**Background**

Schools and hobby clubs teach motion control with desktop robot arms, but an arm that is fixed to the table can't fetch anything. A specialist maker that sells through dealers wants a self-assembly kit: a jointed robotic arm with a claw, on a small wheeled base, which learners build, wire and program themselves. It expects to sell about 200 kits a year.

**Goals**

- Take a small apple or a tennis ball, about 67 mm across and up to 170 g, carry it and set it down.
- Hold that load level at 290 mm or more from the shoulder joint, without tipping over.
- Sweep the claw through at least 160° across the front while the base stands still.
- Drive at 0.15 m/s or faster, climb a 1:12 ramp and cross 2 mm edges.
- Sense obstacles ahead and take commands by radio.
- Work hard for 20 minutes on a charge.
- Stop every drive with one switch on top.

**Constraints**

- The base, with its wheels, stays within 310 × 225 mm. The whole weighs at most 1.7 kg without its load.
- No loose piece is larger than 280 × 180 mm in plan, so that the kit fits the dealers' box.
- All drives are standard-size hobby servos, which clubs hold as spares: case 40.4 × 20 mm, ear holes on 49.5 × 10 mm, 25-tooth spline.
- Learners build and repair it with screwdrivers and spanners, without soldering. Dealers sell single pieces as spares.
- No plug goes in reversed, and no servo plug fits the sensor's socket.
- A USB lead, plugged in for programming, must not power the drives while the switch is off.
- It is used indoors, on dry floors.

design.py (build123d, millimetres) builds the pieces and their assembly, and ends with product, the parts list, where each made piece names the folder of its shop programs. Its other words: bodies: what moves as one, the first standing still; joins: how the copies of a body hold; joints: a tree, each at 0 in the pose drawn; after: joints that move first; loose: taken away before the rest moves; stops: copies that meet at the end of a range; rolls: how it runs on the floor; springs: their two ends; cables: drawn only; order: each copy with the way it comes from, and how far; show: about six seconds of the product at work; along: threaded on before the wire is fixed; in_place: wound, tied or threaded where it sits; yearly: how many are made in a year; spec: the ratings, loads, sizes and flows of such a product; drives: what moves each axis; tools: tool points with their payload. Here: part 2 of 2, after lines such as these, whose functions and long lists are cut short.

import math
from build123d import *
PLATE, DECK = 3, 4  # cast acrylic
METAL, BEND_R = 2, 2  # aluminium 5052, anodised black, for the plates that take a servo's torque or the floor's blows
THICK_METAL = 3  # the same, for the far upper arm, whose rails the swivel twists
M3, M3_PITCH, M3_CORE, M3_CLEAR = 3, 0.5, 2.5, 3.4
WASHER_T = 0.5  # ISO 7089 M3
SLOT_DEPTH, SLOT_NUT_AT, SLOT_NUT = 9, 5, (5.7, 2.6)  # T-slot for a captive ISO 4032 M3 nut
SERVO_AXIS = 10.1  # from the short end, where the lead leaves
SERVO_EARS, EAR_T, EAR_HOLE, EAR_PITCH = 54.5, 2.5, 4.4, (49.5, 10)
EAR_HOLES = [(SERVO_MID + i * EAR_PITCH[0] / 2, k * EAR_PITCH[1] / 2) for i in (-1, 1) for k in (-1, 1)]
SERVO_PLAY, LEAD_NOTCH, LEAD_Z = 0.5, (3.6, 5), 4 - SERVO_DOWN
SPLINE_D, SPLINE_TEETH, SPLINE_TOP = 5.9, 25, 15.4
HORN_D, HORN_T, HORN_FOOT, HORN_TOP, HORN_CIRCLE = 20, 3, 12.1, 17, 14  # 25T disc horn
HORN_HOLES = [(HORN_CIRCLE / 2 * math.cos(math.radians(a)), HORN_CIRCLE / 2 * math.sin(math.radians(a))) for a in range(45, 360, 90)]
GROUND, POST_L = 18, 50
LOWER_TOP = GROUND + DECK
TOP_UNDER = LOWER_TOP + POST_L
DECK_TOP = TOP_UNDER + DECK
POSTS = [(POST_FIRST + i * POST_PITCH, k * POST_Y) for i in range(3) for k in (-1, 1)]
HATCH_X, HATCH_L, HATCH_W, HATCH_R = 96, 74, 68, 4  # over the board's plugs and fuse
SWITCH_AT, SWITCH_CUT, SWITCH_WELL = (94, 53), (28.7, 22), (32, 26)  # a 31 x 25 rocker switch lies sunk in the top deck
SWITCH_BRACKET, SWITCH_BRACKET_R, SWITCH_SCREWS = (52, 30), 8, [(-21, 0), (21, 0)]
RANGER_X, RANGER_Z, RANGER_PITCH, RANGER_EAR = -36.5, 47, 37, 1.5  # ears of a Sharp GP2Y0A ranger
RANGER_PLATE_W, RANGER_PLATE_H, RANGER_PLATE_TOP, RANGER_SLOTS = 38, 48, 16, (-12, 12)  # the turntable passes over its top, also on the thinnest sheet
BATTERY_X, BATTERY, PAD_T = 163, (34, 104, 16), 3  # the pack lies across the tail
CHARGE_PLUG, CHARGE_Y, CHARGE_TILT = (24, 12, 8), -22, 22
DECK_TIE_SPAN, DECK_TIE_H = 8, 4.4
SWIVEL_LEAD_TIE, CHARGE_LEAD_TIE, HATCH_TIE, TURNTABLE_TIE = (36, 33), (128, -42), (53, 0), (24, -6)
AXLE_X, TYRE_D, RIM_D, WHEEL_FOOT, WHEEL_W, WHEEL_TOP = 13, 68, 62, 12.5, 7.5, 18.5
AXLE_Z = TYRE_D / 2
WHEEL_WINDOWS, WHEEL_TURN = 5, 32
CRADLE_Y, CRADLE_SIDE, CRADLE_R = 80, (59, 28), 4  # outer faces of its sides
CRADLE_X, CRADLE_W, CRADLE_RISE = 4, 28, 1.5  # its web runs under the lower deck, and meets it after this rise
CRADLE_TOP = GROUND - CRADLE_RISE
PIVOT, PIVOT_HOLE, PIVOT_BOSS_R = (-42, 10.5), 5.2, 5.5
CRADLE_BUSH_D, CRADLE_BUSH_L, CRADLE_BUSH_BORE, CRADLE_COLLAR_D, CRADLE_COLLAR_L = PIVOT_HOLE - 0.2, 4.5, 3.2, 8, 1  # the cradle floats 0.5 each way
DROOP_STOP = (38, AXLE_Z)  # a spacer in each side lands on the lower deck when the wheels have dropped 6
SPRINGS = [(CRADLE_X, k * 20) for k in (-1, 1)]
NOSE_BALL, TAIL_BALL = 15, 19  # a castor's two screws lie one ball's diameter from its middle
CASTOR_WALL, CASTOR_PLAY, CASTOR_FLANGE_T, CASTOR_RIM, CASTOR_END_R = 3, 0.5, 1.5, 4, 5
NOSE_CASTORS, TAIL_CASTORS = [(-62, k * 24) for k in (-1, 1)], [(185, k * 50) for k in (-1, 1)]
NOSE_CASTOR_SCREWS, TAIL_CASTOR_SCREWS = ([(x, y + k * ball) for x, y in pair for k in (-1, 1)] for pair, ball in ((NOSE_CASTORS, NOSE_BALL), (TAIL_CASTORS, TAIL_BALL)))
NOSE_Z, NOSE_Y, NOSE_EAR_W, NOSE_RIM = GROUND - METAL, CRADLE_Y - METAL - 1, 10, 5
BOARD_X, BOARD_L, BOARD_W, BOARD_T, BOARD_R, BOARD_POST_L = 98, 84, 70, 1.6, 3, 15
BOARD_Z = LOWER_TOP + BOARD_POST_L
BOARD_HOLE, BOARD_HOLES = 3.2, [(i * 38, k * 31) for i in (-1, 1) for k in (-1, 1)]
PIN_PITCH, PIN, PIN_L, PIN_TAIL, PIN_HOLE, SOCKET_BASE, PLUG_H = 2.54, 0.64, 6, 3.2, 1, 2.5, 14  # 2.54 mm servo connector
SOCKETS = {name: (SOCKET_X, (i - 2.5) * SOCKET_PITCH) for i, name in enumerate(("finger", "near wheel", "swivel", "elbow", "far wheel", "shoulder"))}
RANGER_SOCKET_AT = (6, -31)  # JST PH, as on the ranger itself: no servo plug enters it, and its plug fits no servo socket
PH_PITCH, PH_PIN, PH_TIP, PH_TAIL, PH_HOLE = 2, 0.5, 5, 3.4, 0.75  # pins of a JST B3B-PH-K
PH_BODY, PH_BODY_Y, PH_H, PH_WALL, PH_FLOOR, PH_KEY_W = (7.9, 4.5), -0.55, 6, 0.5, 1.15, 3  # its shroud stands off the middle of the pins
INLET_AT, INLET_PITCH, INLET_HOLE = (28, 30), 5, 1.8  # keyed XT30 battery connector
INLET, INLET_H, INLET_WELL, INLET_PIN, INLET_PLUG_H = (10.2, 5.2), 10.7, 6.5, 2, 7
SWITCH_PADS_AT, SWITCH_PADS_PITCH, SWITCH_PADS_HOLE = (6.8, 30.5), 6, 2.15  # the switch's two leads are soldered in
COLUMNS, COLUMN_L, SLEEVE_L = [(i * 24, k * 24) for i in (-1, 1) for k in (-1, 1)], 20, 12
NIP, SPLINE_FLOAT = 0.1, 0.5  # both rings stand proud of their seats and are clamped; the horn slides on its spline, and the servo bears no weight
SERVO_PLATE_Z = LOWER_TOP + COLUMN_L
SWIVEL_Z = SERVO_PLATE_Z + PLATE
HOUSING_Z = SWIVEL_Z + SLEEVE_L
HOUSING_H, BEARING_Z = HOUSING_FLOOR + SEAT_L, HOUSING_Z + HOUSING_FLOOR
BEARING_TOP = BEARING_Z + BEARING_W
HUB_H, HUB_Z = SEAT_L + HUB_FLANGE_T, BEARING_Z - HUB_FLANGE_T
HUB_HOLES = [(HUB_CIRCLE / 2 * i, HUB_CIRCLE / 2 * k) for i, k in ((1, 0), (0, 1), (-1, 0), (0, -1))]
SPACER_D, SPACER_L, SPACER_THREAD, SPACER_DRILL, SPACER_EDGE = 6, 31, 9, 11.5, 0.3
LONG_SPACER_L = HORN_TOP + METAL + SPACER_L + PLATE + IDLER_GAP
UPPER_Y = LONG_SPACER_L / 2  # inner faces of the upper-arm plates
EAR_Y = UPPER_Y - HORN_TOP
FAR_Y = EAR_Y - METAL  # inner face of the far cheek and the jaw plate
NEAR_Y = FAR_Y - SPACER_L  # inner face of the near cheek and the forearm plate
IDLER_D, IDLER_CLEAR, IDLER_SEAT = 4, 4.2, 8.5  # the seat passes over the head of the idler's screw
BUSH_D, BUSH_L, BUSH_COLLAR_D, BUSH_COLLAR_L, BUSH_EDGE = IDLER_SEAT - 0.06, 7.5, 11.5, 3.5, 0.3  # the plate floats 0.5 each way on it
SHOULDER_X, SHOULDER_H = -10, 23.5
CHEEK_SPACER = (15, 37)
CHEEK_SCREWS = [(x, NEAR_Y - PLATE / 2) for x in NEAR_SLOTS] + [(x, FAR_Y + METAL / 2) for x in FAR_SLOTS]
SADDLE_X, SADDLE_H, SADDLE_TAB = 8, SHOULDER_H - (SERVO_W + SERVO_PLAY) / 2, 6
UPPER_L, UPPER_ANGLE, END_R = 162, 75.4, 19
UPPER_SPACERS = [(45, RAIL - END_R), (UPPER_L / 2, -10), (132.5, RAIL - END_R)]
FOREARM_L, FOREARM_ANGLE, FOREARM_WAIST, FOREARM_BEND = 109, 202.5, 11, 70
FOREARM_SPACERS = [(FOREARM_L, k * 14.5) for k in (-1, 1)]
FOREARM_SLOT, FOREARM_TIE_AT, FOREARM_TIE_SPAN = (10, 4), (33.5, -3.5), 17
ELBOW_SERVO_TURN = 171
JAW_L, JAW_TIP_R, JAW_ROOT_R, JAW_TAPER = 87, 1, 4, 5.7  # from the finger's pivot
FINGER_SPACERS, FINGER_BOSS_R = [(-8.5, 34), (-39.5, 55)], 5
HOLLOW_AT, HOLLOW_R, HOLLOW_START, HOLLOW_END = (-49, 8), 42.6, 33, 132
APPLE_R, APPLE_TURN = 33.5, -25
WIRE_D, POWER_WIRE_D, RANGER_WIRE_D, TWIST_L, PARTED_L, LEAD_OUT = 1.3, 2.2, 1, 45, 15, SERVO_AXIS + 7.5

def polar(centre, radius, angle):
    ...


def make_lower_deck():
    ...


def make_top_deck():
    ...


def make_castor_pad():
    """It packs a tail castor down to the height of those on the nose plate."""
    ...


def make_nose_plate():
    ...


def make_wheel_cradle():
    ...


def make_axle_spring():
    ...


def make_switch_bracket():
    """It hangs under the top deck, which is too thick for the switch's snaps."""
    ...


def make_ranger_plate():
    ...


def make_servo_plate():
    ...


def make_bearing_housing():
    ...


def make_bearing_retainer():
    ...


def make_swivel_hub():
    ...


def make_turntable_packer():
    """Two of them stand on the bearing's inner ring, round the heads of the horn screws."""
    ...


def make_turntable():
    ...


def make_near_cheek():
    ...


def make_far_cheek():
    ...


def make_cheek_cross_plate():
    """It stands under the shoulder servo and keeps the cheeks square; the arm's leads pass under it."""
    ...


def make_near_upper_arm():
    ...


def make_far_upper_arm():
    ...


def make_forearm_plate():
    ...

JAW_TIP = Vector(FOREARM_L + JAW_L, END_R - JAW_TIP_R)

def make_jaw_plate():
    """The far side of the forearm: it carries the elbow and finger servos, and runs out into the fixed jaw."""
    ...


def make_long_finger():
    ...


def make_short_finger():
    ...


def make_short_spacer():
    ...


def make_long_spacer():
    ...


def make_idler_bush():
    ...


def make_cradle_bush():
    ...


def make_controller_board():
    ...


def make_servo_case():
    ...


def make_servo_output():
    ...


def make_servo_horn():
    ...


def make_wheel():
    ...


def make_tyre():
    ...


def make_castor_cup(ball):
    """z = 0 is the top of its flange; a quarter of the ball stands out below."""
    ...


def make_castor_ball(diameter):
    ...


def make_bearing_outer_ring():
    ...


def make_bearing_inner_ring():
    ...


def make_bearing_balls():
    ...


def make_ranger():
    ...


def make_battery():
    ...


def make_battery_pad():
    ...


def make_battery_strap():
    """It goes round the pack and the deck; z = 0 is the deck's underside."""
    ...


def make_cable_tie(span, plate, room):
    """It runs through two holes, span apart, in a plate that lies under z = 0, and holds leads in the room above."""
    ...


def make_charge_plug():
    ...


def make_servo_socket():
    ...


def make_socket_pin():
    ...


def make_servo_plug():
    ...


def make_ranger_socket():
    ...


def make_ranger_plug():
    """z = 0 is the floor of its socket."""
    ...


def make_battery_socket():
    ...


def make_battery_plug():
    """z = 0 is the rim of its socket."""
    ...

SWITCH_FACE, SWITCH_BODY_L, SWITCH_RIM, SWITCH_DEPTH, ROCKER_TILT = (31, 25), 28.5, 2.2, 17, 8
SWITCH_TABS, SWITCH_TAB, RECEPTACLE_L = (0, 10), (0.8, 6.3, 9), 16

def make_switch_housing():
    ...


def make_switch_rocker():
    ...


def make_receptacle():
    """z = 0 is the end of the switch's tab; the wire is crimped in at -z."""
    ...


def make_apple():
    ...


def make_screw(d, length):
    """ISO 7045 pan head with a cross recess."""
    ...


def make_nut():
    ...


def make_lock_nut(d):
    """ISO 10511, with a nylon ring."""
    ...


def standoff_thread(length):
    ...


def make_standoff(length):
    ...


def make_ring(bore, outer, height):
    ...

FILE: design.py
# Frames. Each lies in the arm's middle plane, with u along its link


def near(frame, u, v, y, turn=0):
    """A place on a link whose z points to the near side."""
    return frame * Location((u, v, -y), turn)


def far(frame, u, v, y, turn=0):
    """The same, with z to the far side."""
    return near(frame, u, v, y, turn) * Rot(180, 0, 0)


def below(x, y, z):
    return Location((x, y, z), (180, 0, 0))


SIDE = Rot(90, 0, 0)
CHEEK = Pos(0, 0, DECK_TOP) * SIDE
UPPER = CHEEK * Location((SHOULDER_X, SHOULDER_H), UPPER_ANGLE)
FOREARM = UPPER * Location((UPPER_L, 0), FOREARM_ANGLE - UPPER_ANGLE)
FINGER = FOREARM * Location((FOREARM_L, 0), 180)
BOARD = Pos(BOARD_X, 0, BOARD_Z + BOARD_T)
RANGER = Location(Plane((RANGER_X, 0, RANGER_Z), x_dir=(0, 0, 1), z_dir=(-1, 0, 0)))
SWITCH = Pos(*SWITCH_AT, TOP_UNDER)
RECEPTACLES = [SWITCH * Pos(tab, 0, -SWITCH_DEPTH - SWITCH_TAB[2]) for tab in SWITCH_TABS]
CHARGE = Location((HATCH_X - HATCH_L / 2, CHARGE_Y, DECK_TOP), (0, CHARGE_TILT, 0)) * Pos(-4, 0, 0)

SERVOS = {
    "near wheel": near(SIDE, AXLE_X, AXLE_Z, -CRADLE_Y),
    "far wheel": far(SIDE, AXLE_X, AXLE_Z, CRADLE_Y),
    "swivel": Location((0, 0, SWIVEL_Z), 180),
    "shoulder": far(CHEEK, SHOULDER_X, SHOULDER_H, EAR_Y, 180),
    "elbow": far(FOREARM, 0, 0, EAR_Y, ELBOW_SERVO_TURN),
    "finger": far(FOREARM, FOREARM_L, 0, EAR_Y),
}
WHEELS = [SERVOS[name] * Rot(0, 0, WHEEL_TURN) for name in ("near wheel", "far wheel")]
OUTPUTS = [SERVOS["swivel"], far(UPPER, 0, 0, EAR_Y), far(UPPER, UPPER_L, 0, EAR_Y), far(FINGER, 0, 0, EAR_Y)]
HORNS = [OUTPUTS[0] * Pos(0, 0, SPLINE_FLOAT), *OUTPUTS[1:]]
CASTOR_SEATS = [Pos(x, y, NOSE_Z) for x, y in NOSE_CASTORS + TAIL_CASTORS]
CASTOR_BALLS = [Pos(x, y, ball / 2) for pair, ball in ((NOSE_CASTORS, NOSE_BALL), (TAIL_CASTORS, TAIL_BALL)) for x, y in pair]
PIVOTS = [near(SIDE, *PIVOT, -NOSE_Y), far(SIDE, *PIVOT, NOSE_Y)]
DROOP_STOPS = [far(SIDE, *DROOP_STOP, METAL - CRADLE_Y), near(SIDE, *DROOP_STOP, CRADLE_Y - METAL)]
SPRING_SEATS = [(Pos(x, y, CRADLE_TOP), METAL) for x, y in SPRINGS] + [(below(x, y, SERVO_PLATE_Z), PLATE) for x, y in SPRINGS]  # a nut in each end of a spring keeps it in place
DECK_TIES = [Pos(*SWIVEL_LEAD_TIE, LOWER_TOP), Location((*CHARGE_LEAD_TIE, LOWER_TOP), -90), Pos(*HATCH_TIE, DECK_TOP), Pos(*TURNTABLE_TIE, DECK_TOP)]
IDLERS = [near(frame, 0, 0, NEAR_Y - PLATE) for frame in (UPPER, FOREARM)]
SHORT_SPACERS = [near(CHEEK, *CHEEK_SPACER, FAR_Y), *[near(FOREARM, *at, FAR_Y) for at in FOREARM_SPACERS], *[near(FINGER, *at, UPPER_Y) for at in FINGER_SPACERS]]
LONG_SPACERS = [near(UPPER, *at, UPPER_Y) for at in UPPER_SPACERS]
SLOTS = [Location((x, y, DECK_TOP), 90) for x, y in CHEEK_SCREWS] + [Pos(RANGER_X + PLATE / 2, y, LOWER_TOP) for y in RANGER_SLOTS]


def apple_place():
    """The apple lies midway between the finger plates, and touches both of them and the jaw."""
    y = UPPER_Y - SPACER_L / 2
    at_jaw, at_finger = (math.sqrt(APPLE_R**2 - off**2) for off in (y - EAR_Y, SPACER_L / 2))
    along, across = polar((0, 0), 1, JAW_TAPER), polar((0, 0), 1, JAW_TAPER + 90)
    rise = (Vector(FOREARM_L, 0) - JAW_TIP - Vector(HOLLOW_AT)).dot(across) + JAW_TIP_R + at_jaw
    centre = Vector(HOLLOW_AT) + across * rise - along * math.sqrt((HOLLOW_R - at_finger) ** 2 - rise**2)
    return near(FINGER, centre.X, centre.Y, y) * Rot(0, APPLE_TURN, 0)


APPLE = apple_place()

# Electrics
# Pack rail, 7.4 V (8.4 V full), 2 to 5 A at work and 12 A with every servo stalled: battery -> red and black 1.5 mm2 leads -> keyed XT30 plug
#   -> 15 A blade fuse, with a crowbar diode behind it -> rocker switch, 16 A. The switch is the stop: it lies in the top deck, and cuts every drive.
#   The rail feeds three converters, and no servo directly. The pack is charged through the white plug, behind its own protection board.
# Near rail, 6 V (converter U1, 5 A steady, limits at 6.3 A): sockets of the finger (2 A stalled), near wheel (1 A) and swivel (2 A).
# Far rail, 6 V (converter U2, the same): sockets of the elbow (2.3 A) and far wheel (1 A).
# Shoulder rail, 6 V (converter U3, the same): socket of the shoulder (5 A stalled). The converters stop when the pack falls to 6 V.
# Each servo's socket has a resettable fuse, which passes its working current and opens on a lasting stall or a pinched lead.
#   The finger's current returns through a shunt to the Nano, which stops closing at the rated torque.
# Logic rail, 5 V, 0.1 A (the Arduino Nano's regulator, on the pack rail): the Nano, and the ranger's JST PH socket (signal, ground, 5 V, as on the ranger) with its three white wires.
#   A Schottky diode lies ahead of the regulator, so that the Nano's USB lead feeds no servo while the switch is off.
# Radio rail, 3.3 V, 15 mA (from the Nano): the Bluetooth module on the board, through which the rover takes its commands.
# Each servo holds its own bridge and potentiometer, and has no brake: the arm sinks when the power is cut. Its 0.33 mm2 lead brings ground (brown),
#   supply (red) and a 50 Hz pulse (orange) from the Nano. Those of shoulder, elbow and finger leave the turntable at the rear, and lie in a free loop on the top deck
SERVO_COLOURS = ("#5a2a1a plastic", "#c8202a plastic", "#e8742a plastic")
X, Y, Z = (1, 0, 0), (0, 1, 0), (0, 0, 1)


def on(body, frame, *points):
    return [(body, (frame * Pos(point)).position) for point in points]


def beside(body, frame, y, *points):
    """Points of a link's plane, at y across the arm."""
    return on(body, frame, *[(u, v, -y) for u, v in points])


def rounded_way(way):
    """Stations (body, place, heading) of a way from corner to corner; each corner is rounded as widely as its two runs allow."""
    runs = [b - a for (_, a), (_, b) in zip(way, way[1:])]
    rooms = [run.length * (0.9 if i in (0, len(runs) - 1) else 0.5) for i, run in enumerate(runs)]
    stations = [(*way[0], runs[0].normalized())]
    for i, (body, corner) in enumerate(way[1:-1]):
        reach = min(rooms[i : i + 2])
        for k, heading in ((-1, runs[i].normalized()), (1, runs[i + 1].normalized())):
            if (corner + heading * k * reach - stations[-1][1]).length > 3:
                stations.append((body, corner + heading * k * reach, heading))
    return stations + [(*way[-1], runs[-1].normalized())]


def wires(way, across, colours, d, spread=None):
    """Wires that lie side by side along one way; spread is their step at its end, toward which they twist and part."""
    stations, steps = rounded_way(way), [Vector(across)]
    for _, _, heading in stations:
        steps.append((steps[-1] - heading * steps[-1].dot(heading)).normalized() * d)
    steps = steps[1:]
    if spread:
        twist = steps[-1].get_signed_angle(Vector(spread), stations[-1][2])
        left = -PLUG_H
        for i in range(len(stations) - 1, 0, -1):
            share, parted = (min(1, max(0, 1 - left / length)) for length in (TWIST_L, PARTED_L))
            steps[i] = steps[i].rotate(Axis((0, 0, 0), stations[i][2]), twist * share) * (1 + parted * (Vector(spread).length / d - 1))
            left += (stations[i][1] - stations[i - 1][1]).length
    return [{"d": d, "finish": colour, "through": [[body, list(at + step * (k - (len(colours) - 1) / 2)), list(heading)] for (body, at, heading), step in zip(stations, steps)]}
            for k, colour in enumerate(colours)]


def to_socket(place, side=-1, tip=SOCKET_BASE + PIN_L):
    """Up beside the socket, over, and down onto the tips of its pins."""
    x, y = place
    top = SOCKET_BASE + PLUG_H + 9
    return on("chassis", BOARD, (x + side * 17, y, top), (x, y, top), (x, y, tip))


def from_servo(name, body, way, spread):
    start = on(body, SERVOS[name], (SERVO_AXIS - 0.5, 0, LEAD_Z), (LEAD_OUT, 0, LEAD_Z))
    return wires(start + [at for part in way for at in part], Plane(SERVOS[name]).y_dir, SERVO_COLOURS, WIRE_D, spread)


def chassis_lead(name, body, *way):
    return from_servo(name, body, [*way, to_socket(SOCKETS[name])], (PIN_PITCH, 0, 0))


def arm_lead(name, body, lane, *way):
    """The three leads stand on edge, lane by lane, through the ties on turntable and top deck. The loop between these is 115 long; the swivel's ends ask 85."""
    step, z = lane * (WIRE_D + 0.2), DECK_TOP + DECK_TIE_H / 2
    y = TURNTABLE_TIE[1] + step
    down = from_servo(name, body, [*way, on("turntable", WORLD, (-7, y, z), (SADDLE_X, y, z))], (0, 0, WIRE_D))
    loop = on("turntable", WORLD, (SADDLE_X, y, z), (TURNTABLE_TIE[0], y, z), (36 - step, y, z)) + chassis(
        (36 - step, 46 + step, z), (52 + step, 46 + step, z), (52 + step, 28 - step / 3, z), (43.5 + step, 16 - step / 3, z), (43.5 + step, step, z), (64, step, z), (82, 3 * step, z))
    onward = wires(loop + to_socket(SOCKETS[name], 1.2), Z, SERVO_COLOURS, WIRE_D, (PIN_PITCH, 0, 0))
    return [{**first, "through": first["through"] + second["through"][1:]} for first, second in zip(down, onward)]


def chassis(*points):
    return on("chassis", WORLD, *points)


WORLD = Location()
RED, BLACK = SERVO_COLOURS[1], "black plastic"
PACK = Pos(BATTERY_X, BATTERY[1] / 2, LOWER_TOP + PAD_T + BATTERY[2] / 2)
BATTERY_PLUG = BOARD * Pos(*INLET_AT, INLET_H)
cables = [
    *[wire for name, k in (("near wheel", -1), ("far wheel", 1)) for wire in chassis_lead(name, "cradle", on("cradle", WORLD, (30, k * 44, 42)), chassis((46, k * 42, 52), (46, k * 18, 48)))],
    *chassis_lead("swivel", "chassis", chassis((-17.5, 14, 25), (-12, SWIVEL_LEAD_TIE[1], 24.2), (50, SWIVEL_LEAD_TIE[1], 24.2), (48, SOCKETS["swivel"][1], 28))),
    *arm_lead("shoulder", "turntable", 1, on("turntable", WORLD, (-27.5, -5, 81))),
    # Elbow's and finger's lead go round the outside of the elbow, so that they slacken as it opens; a bight across the upper arm gives 25 for the shoulder
    *arm_lead("elbow", "forearm", 0,
              beside("upper arm", UPPER, -11.2, (140, -30)),
              beside("upper arm", UPPER, -17, (106, -18), (86, -4)),
              beside("upper arm", UPPER, -14, (62, 1)),
              beside("upper arm", UPPER, 14, (50, 0), (36, 3)),
              beside("upper arm", UPPER, -17, (24, 12)),
              on("turntable", WORLD, (-24, -18, 112), (-24, -18, 88), (-19, -8, 79))),
    *arm_lead("finger", "forearm", -1,
              beside("forearm", FOREARM, NEAR_Y + WIRE_D, (FOREARM_L + LEAD_OUT, 0), (FOREARM_L - 10, 0), (68, 1.5), (44, -1), (24, -1)),
              beside("forearm", FOREARM, -18.4, (6, -10), (-12, -9)),
              beside("upper arm", UPPER, -18.4, (160, -19), (134, -24)),
              beside("upper arm", UPPER, -24, (110, -11), (86, -1)),
              beside("upper arm", UPPER, -21, (60, -4)),
              beside("upper arm", UPPER, 7, (49, -7), (37, -4)),
              beside("upper arm", UPPER, -18.4, (24, 4)),
              on("turntable", WORLD, (-18, -18.4, 110), (-18, -18.4, 84))),
    *wires(on("chassis", RANGER, (0, 12, 2.5), (0, 24, 2.5)) + chassis((-24, 35, 49), (32, 35, 52), (40, 26, 68), (92, 28, 69), (108, 2, 64), (136, -12, 56), (132, -34, 56)) + to_socket(RANGER_SOCKET_AT, 1, PH_TIP),
           Z, ["white plastic"] * 3, RANGER_WIRE_D, (PH_PITCH, 0, 0)),
    *wires(on("chassis", PACK, (8, -0.5, 2), (8, 10, 2), (-13, 10, 34)) + on("chassis", BATTERY_PLUG, (0, 18, 18), (0, 0, 18), (0, 0, INLET_PLUG_H / 2)),
           X, [BLACK, RED], POWER_WIRE_D, (-INLET_PITCH, 0, 0)),
    *wires(on("chassis", PACK, (-9, -0.5, -3), (-9, 11, -3)) + chassis((CHARGE_LEAD_TIE[0], 63, 24.2), (CHARGE_LEAD_TIE[0], -56, 24.2), (108, -52, 34), (96, -38, 61))
           + on("chassis", CHARGE * Pos(CHARGE_PLUG[0], 0, CHARGE_PLUG[2] / 2), (12, 0, 0), (-0.5, 0, 0)), X, [RED, BLACK], POWER_WIRE_D),
    *[wire for place, k in zip(RECEPTACLES, (-1, 1)) for wire in wires(
        on("chassis", place, (0, 0, -8.3), (0, 0, -20)) + on("chassis", BOARD * Pos(SWITCH_PADS_AT) * Pos(k * SWITCH_PADS_PITCH / 2, 0, -BOARD_T), (0, 0, -11), (0, 0, 0)), X, [RED], POWER_WIRE_D)],
]

if __name__ == "__main__":
    case, output, horn, wheel, tyre = make_servo_case(), make_servo_output(), make_servo_horn(), make_wheel(), make_tyre()
    m3 = {length: make_screw(M3, length) for length in (6, 8, 10, 12, 14, 16, 35)}
    nut, idler_screw, lock_nut = make_nut(), make_screw(IDLER_D, 16), {d: make_lock_nut(d) for d in (M3, IDLER_D)}
    post, column, board_post = (make_standoff(length) for length in (POST_L, COLUMN_L, BOARD_POST_L))
    sleeve, washer = make_ring(3.2, 6, SLEEVE_L), make_ring(3.2, 7, WASHER_T)
    castor_pad, cradle_bush, spring = make_castor_pad(), make_cradle_bush(), make_axle_spring()
    cup, ball, tail_cup, tail_ball = make_castor_cup(NOSE_BALL), make_castor_ball(NOSE_BALL), make_castor_cup(TAIL_BALL), make_castor_ball(TAIL_BALL)
    packer, bush = make_turntable_packer(), make_idler_bush()
    short_spacer, long_spacer = make_short_spacer(), make_long_spacer()
    socket, pin, plug = make_servo_socket(), make_socket_pin(), make_servo_plug()
    deck_tie, receptacle = make_cable_tie(DECK_TIE_SPAN, DECK, DECK_TIE_H), make_receptacle()
    assembly = Compound(children=[
        Pos(0, 0, GROUND) * make_lower_deck(),  # Lower deck-1
        Pos(0, 0, TOP_UNDER) * make_top_deck(),  # Top deck-1
        *[Pos(x, y, LOWER_TOP) * post for x, y in POSTS],  # Deck post
        *[below(x, y, GROUND) * m3[10] for x, y in POSTS[2:] + COLUMNS[2:] + [(BOARD_X + x, y) for x, y in BOARD_HOLES]],  # Floor screw
        *[Pos(x, y, DECK_TOP) * m3[10] for x, y in POSTS],  # Deck screw
        WORLD * make_nose_plate(),  # Nose plate-1
        *[below(x, y, NOSE_Z) * m3[12] for x, y in POSTS[:2] + COLUMNS[:2]],  # Nose screw
        WORLD * make_wheel_cradle(),  # Wheel cradle-1
        *[place * below(0, 0, CRADLE_BUSH_L) * cradle_bush for place in PIVOTS],  # Cradle bush
        *[place * Pos(0, 0, CRADLE_BUSH_L) * m3[12] for place in PIVOTS],  # Cradle screw
        *[place * below(0, 0, -METAL) * lock_nut[M3] for place in PIVOTS],  # Cradle nut
        *[Pos(x, y, CRADLE_TOP) * spring for x, y in SPRINGS],  # Axle spring
        *[place * below(0, 0, -sheet) * m3[8] for place, sheet in SPRING_SEATS],  # Spring screw
        *[place * lock_nut[M3] for place, _ in SPRING_SEATS],  # Spring nut
        SWITCH * Pos(0, 0, -PLATE) * make_switch_bracket(),  # Switch bracket-1
        *[SWITCH * Pos(x, y, DECK) * m3[12] for x, y in SWITCH_SCREWS],  # Switch screw
        *[SWITCH * below(x, y, -PLATE) * lock_nut[M3] for x, y in SWITCH_SCREWS],  # Switch nut
        SWITCH * make_switch_housing(),  # Switch housing-1
        SWITCH * Location((0, 0, SWITCH_RIM / 2), (0, 2 * ROCKER_TILT, 0)) * Pos(0, 0, -SWITCH_RIM / 2) * make_switch_rocker(),  # Switch rocker-1
        *[place * receptacle for place in RECEPTACLES],  # Switch terminal
        *[SERVOS[name] * case for name in ("near wheel", "far wheel")],  # Wheel servo
        *[place * output for place in WHEELS],  # Wheel servo output
        *[SERVOS[name] * case for name in ("swivel", "finger")],  # Arm servo
        *[OUTPUTS[i] * output for i in (0, 3)],  # Arm servo output
        SERVOS["shoulder"] * case,  # Shoulder servo-1
        OUTPUTS[1] * output,  # Shoulder servo output-1
        SERVOS["elbow"] * case,  # Elbow servo-1
        OUTPUTS[2] * output,  # Elbow servo output-1
        *[place * Pos(x, y, EAR_T) * washer for place in SERVOS.values() for x, y in EAR_HOLES],  # Ear washer
        *[place * Pos(x, y, EAR_T + WASHER_T) * m3[12] for place in SERVOS.values() for x, y in EAR_HOLES],  # Ear screw
        *[place * below(x, y, -PLATE if name == "swivel" else -METAL) * Rot(0, 0, 90) * lock_nut[M3] for name, place in SERVOS.items() for x, y in EAR_HOLES],  # Ear nut
        *[place * wheel for place in WHEELS],  # Wheel
        *[place * tyre for place in WHEELS],  # Tyre
        *[place * Pos(0, 0, WHEEL_TOP) * washer for place in WHEELS],  # Wheel washer
        *[place * Pos(0, 0, WHEEL_TOP + WASHER_T) * m3[8] for place in WHEELS],  # Wheel screw
        *[seat * castor_pad for seat in CASTOR_SEATS[2:]],  # Castor pad
        *[seat * cup for seat in CASTOR_SEATS[:2]],  # Castor cup
        *[place * ball for place in CASTOR_BALLS[:2]],  # Castor ball
        *[seat * tail_cup for seat in CASTOR_SEATS[2:]],  # Tail castor cup
        *[place * tail_ball for place in CASTOR_BALLS[2:]],  # Tail castor ball
        *[Pos(x, y, GROUND) * m3[10] for x, y in NOSE_CASTOR_SCREWS],  # Castor screw
        *[Pos(x, y, LOWER_TOP) * m3[14] for x, y in TAIL_CASTOR_SCREWS],  # Pad screw
        *[below(x, y, NOSE_Z - CASTOR_FLANGE_T) * lock_nut[M3] for x, y in NOSE_CASTOR_SCREWS + TAIL_CASTOR_SCREWS],  # Castor nut
        Location(Plane.YZ.offset(RANGER_X)) * Pos(0, LOWER_TOP) * make_ranger_plate(),  # Ranger plate-1
        RANGER * make_ranger(),  # Ranger-1
        *[RANGER * Pos(k * RANGER_PITCH / 2, 0, RANGER_EAR) * m3[8] for k in (-1, 1)],  # Ranger screw
        *[RANGER * below(k * RANGER_PITCH / 2, 0, -PLATE) * nut for k in (-1, 1)],  # Ranger nut
        *[place * below(0, 0, -DECK) * m3[12] for place in SLOTS],  # Slot screw
        *[place * Pos(0, 0, SLOT_NUT_AT) * nut for place in SLOTS],  # Slot nut
        *[Pos(BOARD_X + x, y, LOWER_TOP) * board_post for x, y in BOARD_HOLES],  # Board post
        Pos(BOARD_X, 0, BOARD_Z) * make_controller_board(),  # Controller board-1
        *[BOARD * Pos(x, y) * m3[6] for x, y in BOARD_HOLES],  # Board screw
        *[BOARD * Pos(x, y) * socket for x, y in SOCKETS.values()],  # Lead socket
        *[BOARD * Pos(x + k * PIN_PITCH, y) * pin for x, y in SOCKETS.values() for k in (-1, 0, 1)],  # Contact pin
        *[BOARD * Pos(x, y, SOCKET_BASE) * plug for x, y in SOCKETS.values()],  # Lead plug
        BOARD * Pos(RANGER_SOCKET_AT) * make_ranger_socket(),  # Ranger socket-1
        BOARD * Pos(*RANGER_SOCKET_AT, PH_FLOOR) * make_ranger_plug(),  # Ranger plug-1
        BOARD * Pos(INLET_AT) * make_battery_socket(),  # Battery socket-1
        BATTERY_PLUG * make_battery_plug(),  # Battery plug-1
        Pos(BATTERY_X, 0, LOWER_TOP) * make_battery_pad(),  # Battery pad-1
        Pos(BATTERY_X, 0, LOWER_TOP + PAD_T) * make_battery(),  # Battery-1
        Pos(BATTERY_X, 0, GROUND) * make_battery_strap(),  # Battery strap-1
        CHARGE * make_charge_plug(),  # Charge plug-1
        *[Pos(x, y, LOWER_TOP) * column for x, y in COLUMNS],  # Column
        Pos(0, 0, SERVO_PLATE_Z) * make_servo_plate(),  # Servo plate-1
        *[Pos(x, y, SWIVEL_Z) * sleeve for x, y in COLUMNS],  # Column sleeve
        Pos(0, 0, HOUSING_Z) * make_bearing_housing(),  # Bearing housing-1
        Pos(0, 0, BEARING_Z) * make_bearing_outer_ring(),  # Bearing outer ring-1
        Pos(0, 0, BEARING_Z) * make_bearing_balls(),  # Bearing balls-1
        Pos(0, 0, BEARING_Z) * make_bearing_inner_ring(),  # Bearing inner ring-1
        Pos(0, 0, BEARING_TOP) * make_bearing_retainer(),  # Bearing retainer-1
        *[Pos(x, y, BEARING_TOP + METAL) * m3[35] for x, y in COLUMNS],  # Column screw
        Pos(0, 0, HUB_Z) * make_swivel_hub(),  # Swivel hub-1
        *[Pos(x, y, HUB_Z + HUB_H) * m3[8] for x, y in HORN_HOLES],  # Hub screw
        *[Pos(0, 0, BEARING_TOP + i * PLATE) * packer for i in range(2)],  # Turntable packer
        Pos(0, 0, TOP_UNDER) * make_turntable(),  # Turntable-1
        *[Pos(x, y, DECK_TOP) * m3[16] for x, y in HUB_HOLES],  # Turntable screw
        *[place * horn for place in HORNS],  # Servo horn
        *[place * Pos(0, 0, HORN_TOP) * m3[6] for place in HORNS[1:]],  # Spline screw
        *[place * Pos(x, y, HORN_TOP + sheet) * m3[6] for place, sheet in zip(HORNS[1:], (THICK_METAL, THICK_METAL, METAL)) for x, y in HORN_HOLES],  # Horn screw
        near(CHEEK, 0, 0, NEAR_Y) * make_near_cheek(),  # Near cheek-1
        near(CHEEK, 0, 0, EAR_Y) * make_far_cheek(),  # Far cheek-1
        Location(Plane.YZ.offset(SADDLE_X - PLATE / 2)) * Pos((NEAR_Y + FAR_Y) / 2, DECK_TOP + SADDLE_H / 2) * make_cheek_cross_plate(),  # Cheek cross plate-1
        near(UPPER, 0, 0, -UPPER_Y) * make_near_upper_arm(),  # Near upper arm-1
        near(UPPER, 0, 0, UPPER_Y + THICK_METAL) * make_far_upper_arm(),  # Far upper arm-1
        near(FOREARM, 0, 0, NEAR_Y) * make_forearm_plate(),  # Forearm plate-1
        near(FOREARM, 0, 0, EAR_Y) * make_jaw_plate(),  # Jaw plate-1
        near(FINGER, 0, 0, UPPER_Y + METAL) * make_long_finger(),  # Long finger-1
        near(FINGER, 0, 0, UPPER_Y - SPACER_L) * make_short_finger(),  # Short finger-1
        *[place * short_spacer for place in SHORT_SPACERS + DROOP_STOPS],  # Short spacer
        *[place * long_spacer for place in LONG_SPACERS],  # Long spacer
        *[place * below(0, 0, -METAL) * m3[10] for place in SHORT_SPACERS],  # Far screw
        *[place * below(0, 0, -THICK_METAL) * m3[10] for place in LONG_SPACERS],  # Far screw
        *[place * below(0, 0, -METAL) * m3[10] for place in DROOP_STOPS],  # Stop screw
        *[place * Pos(0, 0, SPACER_L + PLATE) * m3[10] for place in SHORT_SPACERS],  # Near screw
        *[place * Pos(0, 0, LONG_SPACER_L + PLATE) * m3[10] for place in LONG_SPACERS],  # Near screw
        *[place * bush for place in IDLERS],  # Idler bush
        *[place * Pos(0, 0, BUSH_L) * idler_screw for place in IDLERS],  # Idler screw
        *[place * below(0, 0, -PLATE) * lock_nut[IDLER_D] for place in IDLERS],  # Idler nut
        *[place * deck_tie for place in DECK_TIES],  # Deck tie
        far(FOREARM, *FOREARM_TIE_AT, NEAR_Y) * make_cable_tie(FOREARM_TIE_SPAN, PLATE, 2 * WIRE_D),  # Forearm tie-1
        APPLE * make_apple(),  # Apple-1
    ])


def copies(name, first, last=None):
    return [f"{name}-{i}" for i in range(first, (last or first) + 1)]


def ear_fixings(first, last):
    return [copy for name in ("Ear washer", "Ear screw", "Ear nut") for copy in copies(name, first, last)]


def header_pins(i):
    return copies("Contact pin", 3 * i - 2, 3 * i)


def put(names, way=Z, travel=40, **more):
    return {"put": [names] if isinstance(names, str) else names, "from": list(way), "travel": travel, **more}


def made(name, material="acrylic", finish="black plastic", **more):
    return {name: {"folder": name.lower().replace(" ", "_"), "material": material, "finish": finish, **more}}


def bought(name, material, finish, grams, **more):
    return {"bought": name, "material": material, "finish": finish, "grams": grams, **more}


def tapped(start, end, x=0, y=0):
    return {"male": False, "d": M3, "pitch": M3_PITCH, "from": [x, y, start], "to": [x, y, end]}


def servo(name, model, grams):
    return {name: bought(model, "pa6, glass-filled", "black plastic", grams - 1.2),
            name + " output": bought(model, "brass", "brass", 1.2, threads=[tapped(SPLINE_TOP, SPLINE_TOP - 5.2)])}


def standoff(length, finish):
    depth = standoff_thread(length)
    return bought(f"hexagon standoff M3 x {length}, female-female, 5.5 across flats, brass", "brass", finish, round(0.2 * length, 1), threads=[tapped(0, depth), tapped(length, length - depth)])


def fit_servo(case, first, way):
    """A servo goes into its window, and its four ear screws into their nuts; first is the number of the first screw."""
    output, back = case.replace("-", " output-"), tuple(-k for k in way)
    return [put([case, output], way, 50), *[put(copies(name, first, first + 3), way, 15) for name in ("Ear washer", "Ear screw")], put(copies("Ear nut", first, first + 3), back, 8)]


def fit_idler(i, group, plate):
    """On the bench, with the plate lying flat and both of its faces free."""
    return {"group": group, "steps": [{"put": [plate]}, put(f"Idler bush-{i}", NEAR), put(f"Idler screw-{i}", NEAR), put(f"Idler nut-{i}", FAR)]}


def hinge(name, parent, child, frame, axis, limits=None, **more):
    return {"name": name, "type": "hinge", "on": parent, "moves": child, "at": list(frame.position), "axis": list(axis), **({"range": limits} if limits else {}), **more}


def drive(joint, case, stall, speed):
    """Steady use is a third of the stall torque on the servo's own rail. The rated load at full stretch asks 1.03 N m of the shoulder and 0.4 of the elbow."""
    return {"joint": joint, "by": [case, case.replace("-", " output-")], "rated": round(stall / 3, 2), "peak": stall, "speed": speed, "brake": False}


def swing(point, height):
    """Degrees about the cradle's pivot that bring one of its points, in x and z, down to this height."""
    arm = Vector(point) - Vector(PIVOT)
    return round(math.degrees(math.asin(arm.Y / arm.length) - math.asin((height - PIVOT[1]) / arm.length)), 2)


BUMP, DROOP = swing((CRADLE_X + CRADLE_W / 2, CRADLE_TOP), GROUND), swing(DROOP_STOP, LOWER_TOP + SPACER_D / 2)
FRONT, REAR, NEAR, FAR, UNDER = (-1, 0, 0), X, (0, -1, 0), Y, (0, 0, -1)
OUT_OF_CLAW = -Plane(FINGER).x_dir
BALLS = copies("Castor ball", 1, 2) + copies("Tail castor ball", 1, 2)
WHEEL = "servo wheel 68 x 7.5 with rubber tyre, 25T spline hub"
CASTOR, TAIL_CASTOR = (f"flanged ball castor {ball}, pressed steel, 2 holes at {2 * ball}, {kind} ball, 10 kg" for ball, kind in ((NOSE_BALL, "nylon"), (TAIL_BALL, "steel")))
BEARING, ROCKER = "thin section bearing 40 x 52 x 7, radial, 3.4 kN", "rectangular rocker switch 31 x 25, cut-out 28.5 x 22, 1-pole, 16 A"
HEADER = "keyed pin header 1x3, 2.54 mm pitch, 3 A steady, 5 A peak"
PLATES = ["Lower deck", "Top deck", "Switch bracket", "Ranger plate", "Servo plate", "Turntable packer", "Turntable", "Near cheek", "Cheek cross plate", "Near upper arm", "Forearm plate", "Short finger"]
METAL_PLATES = ["Nose plate", "Wheel cradle", "Castor pad", "Bearing retainer", "Far cheek", "Far upper arm", "Jaw plate", "Long finger"]
SCREWS = {"Floor screw": 10, "Deck screw": 10, "Ear screw": 12, "Wheel screw": 8, "Ranger screw": 8, "Board screw": 6, "Column screw": 35, "Hub screw": 8,
          "Turntable screw": 16, "Spline screw": 6, "Horn screw": 6, "Far screw": 10, "Near screw": 10, "Nose screw": 12, "Cradle screw": 12, "Spring screw": 8, "Stop screw": 10}
BLACK_SCREWS = {"Slot screw": 12, "Switch screw": 12, "Castor screw": 10, "Pad screw": 14}

product = {
    "name": "Seek N' Sneak robot arm rover kit",
    "yearly": 200,
    "pieces": {
        **{key: piece for name in PLATES for key, piece in made(name).items()},
        **{key: piece for name in METAL_PLATES for key, piece in made(name, "aluminium 5052-H32", "black anodised").items()},
        **made("Bearing housing", "acetal (POM)"),
        **made("Swivel hub", "acetal (POM)", threads=[tapped(HUB_H, 0, x, y) for x, y in HUB_HOLES]),
        **made("Short spacer", "acetal (POM)", "white plastic", threads=[tapped(0, SPACER_THREAD), tapped(SPACER_L, SPACER_L - SPACER_THREAD)]),
        **made("Long spacer", "acetal (POM)", "white plastic", threads=[tapped(0, SPACER_THREAD), tapped(LONG_SPACER_L, LONG_SPACER_L - SPACER_THREAD)]),
        **made("Idler bush", "brass C360", "brass"),
        **made("Cradle bush", "brass C360", "brass"),
        **made("Axle spring", "spring steel", "blackened steel"),
        **made("Controller board", "FR4", "green"),
        **servo("Wheel servo", "hobby servo standard 40 g, turns on and on, 0.4 N m", 40),
        **servo("Arm servo", "hobby servo standard 55 g, metal gears, 1 N m", 55),
        **servo("Shoulder servo", "hobby servo standard 65 g, digital, 270 deg, 3.2 N m on 6 V", 65),
        **servo("Elbow servo", "hobby servo standard 60 g, digital, 180 deg, 2 N m", 60),
        "Servo horn": bought("servo disc horn 25T, 20 mm, 4 x M3 on 14", "aluminium", "aluminium", 2.5, threads=[tapped(HORN_TOP, HORN_TOP - HORN_T, x, y) for x, y in HORN_HOLES]),
        "Wheel": bought(WHEEL, "ABS", "#2262c0 plastic", 9),
        "Tyre": bought(WHEEL, "rubber", "black rubber", 5),
        "Castor cup": bought(CASTOR, "zinc steel", "zinc steel", 15),
        "Castor ball": bought(CASTOR, "pa6", "white nylon", 2),
        "Tail castor cup": bought(TAIL_CASTOR, "zinc steel", "zinc steel", 22),
        "Tail castor ball": bought(TAIL_CASTOR, "bearing steel", "ground steel", 28),
        "Bearing outer ring": bought(BEARING, "bearing steel", "ground steel", 15.1),
        "Bearing inner ring": bought(BEARING, "bearing steel", "ground steel", 13.3),
        "Bearing balls": bought(BEARING, "steel balls in a brass cage", "brass", 3.5),
        "Switch housing": bought(ROCKER, "pa66", "black plastic", 9.4),
        "Switch rocker": bought(ROCKER, "pa66", "black plastic", 3.1),
        "Switch terminal": bought("push-on receptacle terminal 6.3 x 0.8, crimped on 1.5 mm2, 16 A", "brass", "tin", 0.8),
        "Ranger": bought("infrared distance sensor Sharp GP2Y0A21, 5 V 0.15 W", "ABS", "black plastic", 3.6),
        "Battery": bought("lithium polymer battery pack 2S, 7.4 V, 2200 mAh, 20 C, with 15 A balancing protection board and thermistor", "lithium polymer", "#aab8c8 plastic", 120),
        "Battery pad": bought("self-adhesive foam pad 100 x 30 x 3", "foam", "black foam", 0.9),
        "Battery strap": bought("hook-and-loop strap 10 x 150", "nylon webbing", "#7c8694 fabric", 0.8, flexible=True),
        **{name: bought("cable tie 2.5 x 100, nylon, 80 N", "pa66", "black plastic", 0.3, flexible=True) for name in ("Deck tie", "Forearm tie")},
        "Charge plug": bought("battery charge plug, mini Tamiya, 2 poles, 10 A", "pa66", "white nylon", 2),
        "Lead socket": bought(HEADER, "pa66", "black plastic", 0.18),
        "Contact pin": bought(HEADER, "brass", "brass", 0.04),
        "Lead plug": bought("servo plug, 3 poles, 2.54 mm pitch, keyed, 3 A steady, 5 A peak", "pa66", "black plastic", 0.5),
        "Ranger socket": bought("JST PH header B3B-PH-K-S, upright for pcb, 3 poles, 2 mm pitch, shrouded and keyed, 2 A", "pa66", "white nylon", 0.2),
        "Ranger plug": bought("JST PH plug PHR-3 with crimp contacts, on the ranger's lead, 3 poles, 2 mm pitch, keyed, 2 A", "pa66", "white nylon", 0.2),
        "Battery socket": bought("XT30 battery connector, male, upright for pcb, 2 poles, keyed, 15 A", "pa66", "black plastic", 1),
        "Battery plug": bought("XT30 battery plug, female, on the pack's lead, 2 poles, keyed, 15 A", "pa66", "black plastic", 1),
        "Deck post": standoff(POST_L, "nickel plated"),
        "Column": standoff(COLUMN_L, "brass"),
        "Board post": standoff(BOARD_POST_L, "black nickel"),
        "Column sleeve": bought("round spacer M3 x 12, bore 3.2, outside 6, nylon", "pa6", "natural white nylon", 0.28),
        **{name: {"bought": f"ISO7045 M3x{length}"} for name, length in SCREWS.items()},
        **{name: {"bought": f"ISO7045 M3x{length}", "finish": "blackened steel"} for name, length in BLACK_SCREWS.items()},
        "Slot nut": {"bought": "ISO4032 M3", "finish": "blackened steel"},
        **{name: {"bought": "ISO10511 M3"} for name in ("Ear nut", "Cradle nut", "Spring nut", "Switch nut", "Castor nut")},
        "Ranger nut": {"bought": "ISO4032 M3"},
        **{name: {"bought": "ISO7089 M3"} for name in ("Ear washer", "Wheel washer")},
        "Idler screw": {"bought": "ISO7045 M4x16"},
        "Idler nut": {"bought": "ISO10511 M4"},
        "Apple": bought("apple, 67 across", "fruit", "#b4b432 plastic", 150, prop=True),
    },
    "bodies": {
        "chassis": ["Lower deck-1"],
        "cradle": ["Wheel cradle-1", *copies("Wheel servo", 1, 2), *ear_fixings(1, 8), *copies("Short spacer", 6, 7), *copies("Stop screw", 1, 2), *copies("Spring screw", 1, 2), *copies("Spring nut", 1, 2)],
        **{f"{side} wheel": [f"{name}-{i}" for name in ("Wheel", "Tyre", "Wheel servo output", "Wheel washer", "Wheel screw")] for i, side in ((1, "near"), (2, "far"))},
        **{f"castor {i}": [name] for i, name in enumerate(BALLS, 1)},
        "rocker": ["Switch rocker-1"],
        "turntable": ["Turntable-1", "Swivel hub-1", "Bearing inner ring-1", "Arm servo output-1", "Servo horn-1", *copies("Hub screw", 1, 4), *copies("Turntable packer", 1, 2),
                      *copies("Turntable screw", 1, 4), "Near cheek-1", "Far cheek-1", "Cheek cross plate-1", *copies("Slot screw", 1, 3), *copies("Slot nut", 1, 3),
                      "Short spacer-1", "Near screw-1", "Far screw-1", "Shoulder servo-1", *ear_fixings(13, 16),
                      "Idler bush-1", "Idler screw-1", "Idler nut-1", "Deck tie-4"],
        "upper arm": ["Near upper arm-1", "Far upper arm-1", *copies("Long spacer", 1, 3), *copies("Near screw", 6, 8), *copies("Far screw", 6, 8),
                      "Shoulder servo output-1", "Elbow servo output-1", *copies("Servo horn", 2, 3), *copies("Spline screw", 1, 2), *copies("Horn screw", 1, 8)],
        "forearm": ["Forearm plate-1", "Jaw plate-1", "Elbow servo-1", "Arm servo-2", *ear_fixings(17, 24), *copies("Short spacer", 2, 3),
                    *copies("Near screw", 2, 3), *copies("Far screw", 2, 3), "Idler bush-2", "Idler screw-2", "Idler nut-2", "Forearm tie-1"],
        "apple": ["Apple-1"],
        "finger": ["Long finger-1", "Short finger-1", *copies("Short spacer", 4, 5), *copies("Near screw", 4, 5), *copies("Far screw", 4, 5),
                   "Arm servo output-2", "Servo horn-4", "Spline screw-3", *copies("Horn screw", 9, 12)],
    },
    "joins": [
        ["Switch housing-1", "Switch bracket-1", "snap"],
        ["Battery pad-1", "Lower deck-1", "glue"],  # by its own adhesive
        ["Battery strap-1", "Battery-1", "tie"],
        *[[name, "Lower deck-1", "tie"] for name in ("Battery strap-1", "Deck tie-1", "Deck tie-2")],
        ["Deck tie-3", "Top deck-1", "tie"],
        ["Deck tie-4", "Turntable-1", "tie"],
        ["Forearm tie-1", "Forearm plate-1", "tie"],
        *[[name, "Controller board-1", "solder"] for name in [*copies("Contact pin", 1, 18), "Ranger socket-1", "Battery socket-1"]],
        *[[f"Lead plug-{i}", name, "press"] for i in range(1, 7) for name in header_pins(i)],
        ["Ranger plug-1", "Ranger socket-1", "press"],
        ["Battery plug-1", "Battery socket-1", "press"],
        *[[name, "Switch housing-1", "press"] for name in copies("Switch terminal", 1, 2)],
    ],
    "joints": [
        hinge("swivel", "chassis", "turntable", CHEEK, Z, [-90, 90]),
        hinge("shoulder", "turntable", "upper arm", UPPER, NEAR, [-60, 100]),
        hinge("elbow", "upper arm", "forearm", FOREARM, FAR, [-23, 147]),
        hinge("finger", "forearm", "finger", FINGER, FAR, [-35, 40]),
        # The apple is free once the finger is open; the slide is its way out along the jaw
        {"name": "apple", "type": "slide", "on": "forearm", "moves": "apple", "at": list(APPLE.position), "axis": list(OUT_OF_CLAW), "range": [0, 80], "loose": True, "after": {"finger": 40}},
        hinge("cradle", "chassis", "cradle", near(SIDE, *PIVOT, 0), FAR, [BUMP, DROOP], lifted=True),
        *[hinge(name, "cradle", name, SERVOS[name], FAR) for name in ("near wheel", "far wheel")],
        *[hinge(f"castor {i}", "chassis", f"castor {i}", place, FAR) for i, place in enumerate(CASTOR_BALLS, 1)],  # a ball rolls every way
        hinge("switch", "chassis", "rocker", SWITCH * Pos(0, 0, SWITCH_RIM / 2), Plane(SWITCH).y_dir, [-2 * ROCKER_TILT, 0], holds_by=["Switch rocker-1", "Switch housing-1"]),
    ],
    "stops": [{"joint": "cradle", "at": BUMP, "between": ["Wheel cradle-1", "Lower deck-1"]}, {"joint": "cradle", "at": DROOP, "between": ["Short spacer-6", "Lower deck-1"]}],
    "springs": [{"copy": f"Axle spring-{i}", "from": ["cradle", [x, y, CRADLE_TOP]], "to": ["chassis", [x, y, SERVO_PLATE_Z]]} for i, (x, y) in enumerate(SPRINGS, 1)],
    "drives": [
        drive("swivel", "Arm servo-1", 1, 350),
        drive("shoulder", "Shoulder servo-1", 3.2, 330),
        drive("elbow", "Elbow servo-1", 1.75, 330),
        drive("finger", "Arm servo-2", 1, 350),
        drive("near wheel", "Wheel servo-1", 0.4, 315),
        drive("far wheel", "Wheel servo-2", 0.4, 315),
    ],
    "tools": [{"on": "Jaw plate-1", "at": list(APPLE.position), "payload_kg": 0.17}],
    "rolls": {"along": list(FRONT), "wheels": [["near wheel", "Tyre-1"], ["far wheel", "Tyre-2"], *[[f"castor {i}", name] for i, name in enumerate(BALLS, 1)]]},
    "cables": cables,
    "order": [
        {"put": ["Lower deck-1"]},
        put(copies("Castor pad", 1, 2), UNDER, 15),
        *[put([f"Tail castor cup-{i}", f"Tail castor ball-{i}"], UNDER, 25) for i in (1, 2)],
        put(copies("Pad screw", 1, 4)),
        put(copies("Castor nut", 5, 8), UNDER, 15),
        {"group": "nose", "steps": [{"put": ["Nose plate-1"]}, *[put([f"Castor cup-{i}", f"Castor ball-{i}"], UNDER, 25) for i in (1, 2)],
                                    put(copies("Castor screw", 1, 4)), put(copies("Castor nut", 1, 4), UNDER, 15)]},
        put("@nose", UNDER),
        put(copies("Column", 1, 4) + copies("Board post", 1, 4)),
        put(copies("Nose screw", 3, 4) + copies("Floor screw", 5, 10), UNDER, 15),
        {"group": "ranger", "steps": [{"put": ["Ranger plate-1"]}, put("Ranger-1", FRONT), put(copies("Ranger screw", 1, 2), FRONT), put(copies("Ranger nut", 1, 2), REAR), put(copies("Slot nut", 4, 5), REAR)]},
        put("@ranger"),
        put(copies("Slot screw", 4, 5), UNDER, 15),
        {"group": "cradle", "steps": [{"put": ["Wheel cradle-1"]}, put(copies("Spring screw", 1, 2), UNDER), put(copies("Spring nut", 1, 2))]},
        put("@cradle", UNDER, 60),
        *[step for i, way, back in ((1, NEAR, FAR), (2, FAR, NEAR)) for step in (
            put(f"Cradle bush-{i}", way), put(f"Cradle screw-{i}", way), put(f"Cradle nut-{i}", back, 15), *fit_servo(f"Wheel servo-{i}", 4 * i - 3, way), put(f"Short spacer-{i + 5}"), put(f"Stop screw-{i}", way))],
        put(copies("Axle spring", 1, 2)),
        {"group": "swivel servo", "steps": [{"put": ["Servo plate-1"]}, put(copies("Spring screw", 3, 4)), put(copies("Spring nut", 3, 4), UNDER), *fit_servo("Arm servo-1", 9, Z)]},
        put("@swivel servo", Z, 70),
        put(copies("Column sleeve", 1, 4)),
        {"group": "hub", "steps": [{"put": ["Swivel hub-1"]}, put("Servo horn-1", UNDER), put(copies("Hub screw", 1, 4))]},
        {"group": "bearing", "steps": [{"put": ["Bearing housing-1"]}, put(["Bearing outer ring-1", "Bearing balls-1", "Bearing inner ring-1"]), put("@hub", UNDER)]},
        put("@bearing"),
        put("Bearing retainer-1"),
        put(copies("Column screw", 1, 4), Z, 45),
        {"group": "board", "steps": [{"put": ["Controller board-1"]}, *[put([f"Lead socket-{i}", *header_pins(i)]) for i in range(1, 7)], put("Ranger socket-1"), put("Battery socket-1")]},
        put("@board"),
        put(copies("Board screw", 1, 4)),
        put("Battery pad-1"),
        put("Battery-1"),
        {"put": ["Battery strap-1"], "in_place": "threaded"},
        put(copies("Deck post", 1, 6)),
        put(copies("Nose screw", 1, 2) + copies("Floor screw", 1, 4), UNDER, 15),
        {"group": "top deck", "steps": [{"put": ["Top deck-1"]}, put("Switch bracket-1", UNDER), put(copies("Switch screw", 1, 2)), put(copies("Switch nut", 1, 2), UNDER),
                                        put(["Switch housing-1", "Switch rocker-1"])]},
        put("@top deck", Z, 60),
        put(copies("Deck screw", 1, 6)),
        put(copies("Switch terminal", 1, 2), UNDER, 10),
        *[step for i, way in ((1, NEAR), (2, FAR)) for step in (put([f"Wheel-{i}", f"Tyre-{i}"], way), put(f"Wheel washer-{i}", way), put(f"Wheel screw-{i}", way))],
        fit_idler(1, "near cheek", "Near cheek-1"),
        {"group": "cheeks", "steps": [{"put": ["Far cheek-1"]}, put("Cheek cross plate-1", NEAR), put("@near cheek", NEAR), put("Slot nut-1", NEAR), put(copies("Slot nut", 2, 3), FAR),
                                      put("Turntable-1", UNDER), put(copies("Slot screw", 1, 3), UNDER)]},
        put("Turntable packer-1"),
        put("Turntable packer-2"),
        put("@cheeks"),
        put(copies("Turntable screw", 1, 4), Z, 70),
        *fit_servo("Shoulder servo-1", 13, FAR),
        put("Short spacer-1"),
        put("Far screw-1", FAR),
        put("Near screw-1", NEAR),
        put("Servo horn-2", FAR),
        put("Spline screw-1", FAR),
        {"group": "finger", "steps": [{"put": ["Long finger-1"]}, put(copies("Short spacer", 4, 5), NEAR), put(copies("Far screw", 4, 5), FAR), put("Short finger-1", NEAR), put(copies("Near screw", 4, 5), NEAR)]},
        fit_idler(2, "forearm plate", "Forearm plate-1"),
        {"group": "forearm", "steps": [{"put": ["Jaw plate-1"]}, *fit_servo("Elbow servo-1", 17, FAR), *fit_servo("Arm servo-2", 21, FAR),
                                       put(copies("Short spacer", 2, 3), NEAR), put(copies("Far screw", 2, 3), FAR), put("@forearm plate", NEAR), put(copies("Near screw", 2, 3), NEAR),
                                       put(copies("Servo horn", 3, 4), FAR), put(copies("Spline screw", 2, 3), FAR)]},
        put("Far upper arm-1", FAR),
        put(copies("Horn screw", 1, 4), FAR),
        put(copies("Long spacer", 1, 3), NEAR),
        put(copies("Far screw", 6, 8), FAR),
        put("@forearm", NEAR, 80),
        put(copies("Horn screw", 5, 8), FAR),
        put("Near upper arm-1", NEAR),
        put(copies("Near screw", 6, 8), NEAR),
        put("Apple-1", OUT_OF_CLAW, 80),
        put("@finger", FAR, 60, turn={"at": list(FINGER.position), "axis": list(FAR), "angle": 30}),
        put(copies("Horn screw", 9, 12), FAR),
        {"put": [*copies("Deck tie", 1, 4), "Forearm tie-1"], "in_place": "tied"},
        put(copies("Lead plug", 1, 6), Z, 12),
        put("Ranger plug-1", Z, 12),
        put("Battery plug-1", Z, 12),
        put("Charge plug-1"),  # it is on the battery's lead, and lies loose in the hatch
    ],
    "show": [
        {"move": {"roll": 120}, "seconds": 1},
        {"move": {"swivel": 50, "shoulder": 30, "elbow": 40}, "seconds": 1},
        {"move": {"shoulder": 88, "elbow": 74}, "seconds": 1.2},
        {"move": {"finger": 40}, "seconds": 0.5},
        {"move": {"finger": 0}, "seconds": 0.5},
        {"move": {"swivel": -45, "shoulder": 10, "elbow": 60}, "seconds": 1.4},
        {"move": {"swivel": 0, "shoulder": 0, "elbow": 0, "roll": 0}, "seconds": 1.2},
    ],
    "spec": {"grams": 1450, "volts": 7.4},
}
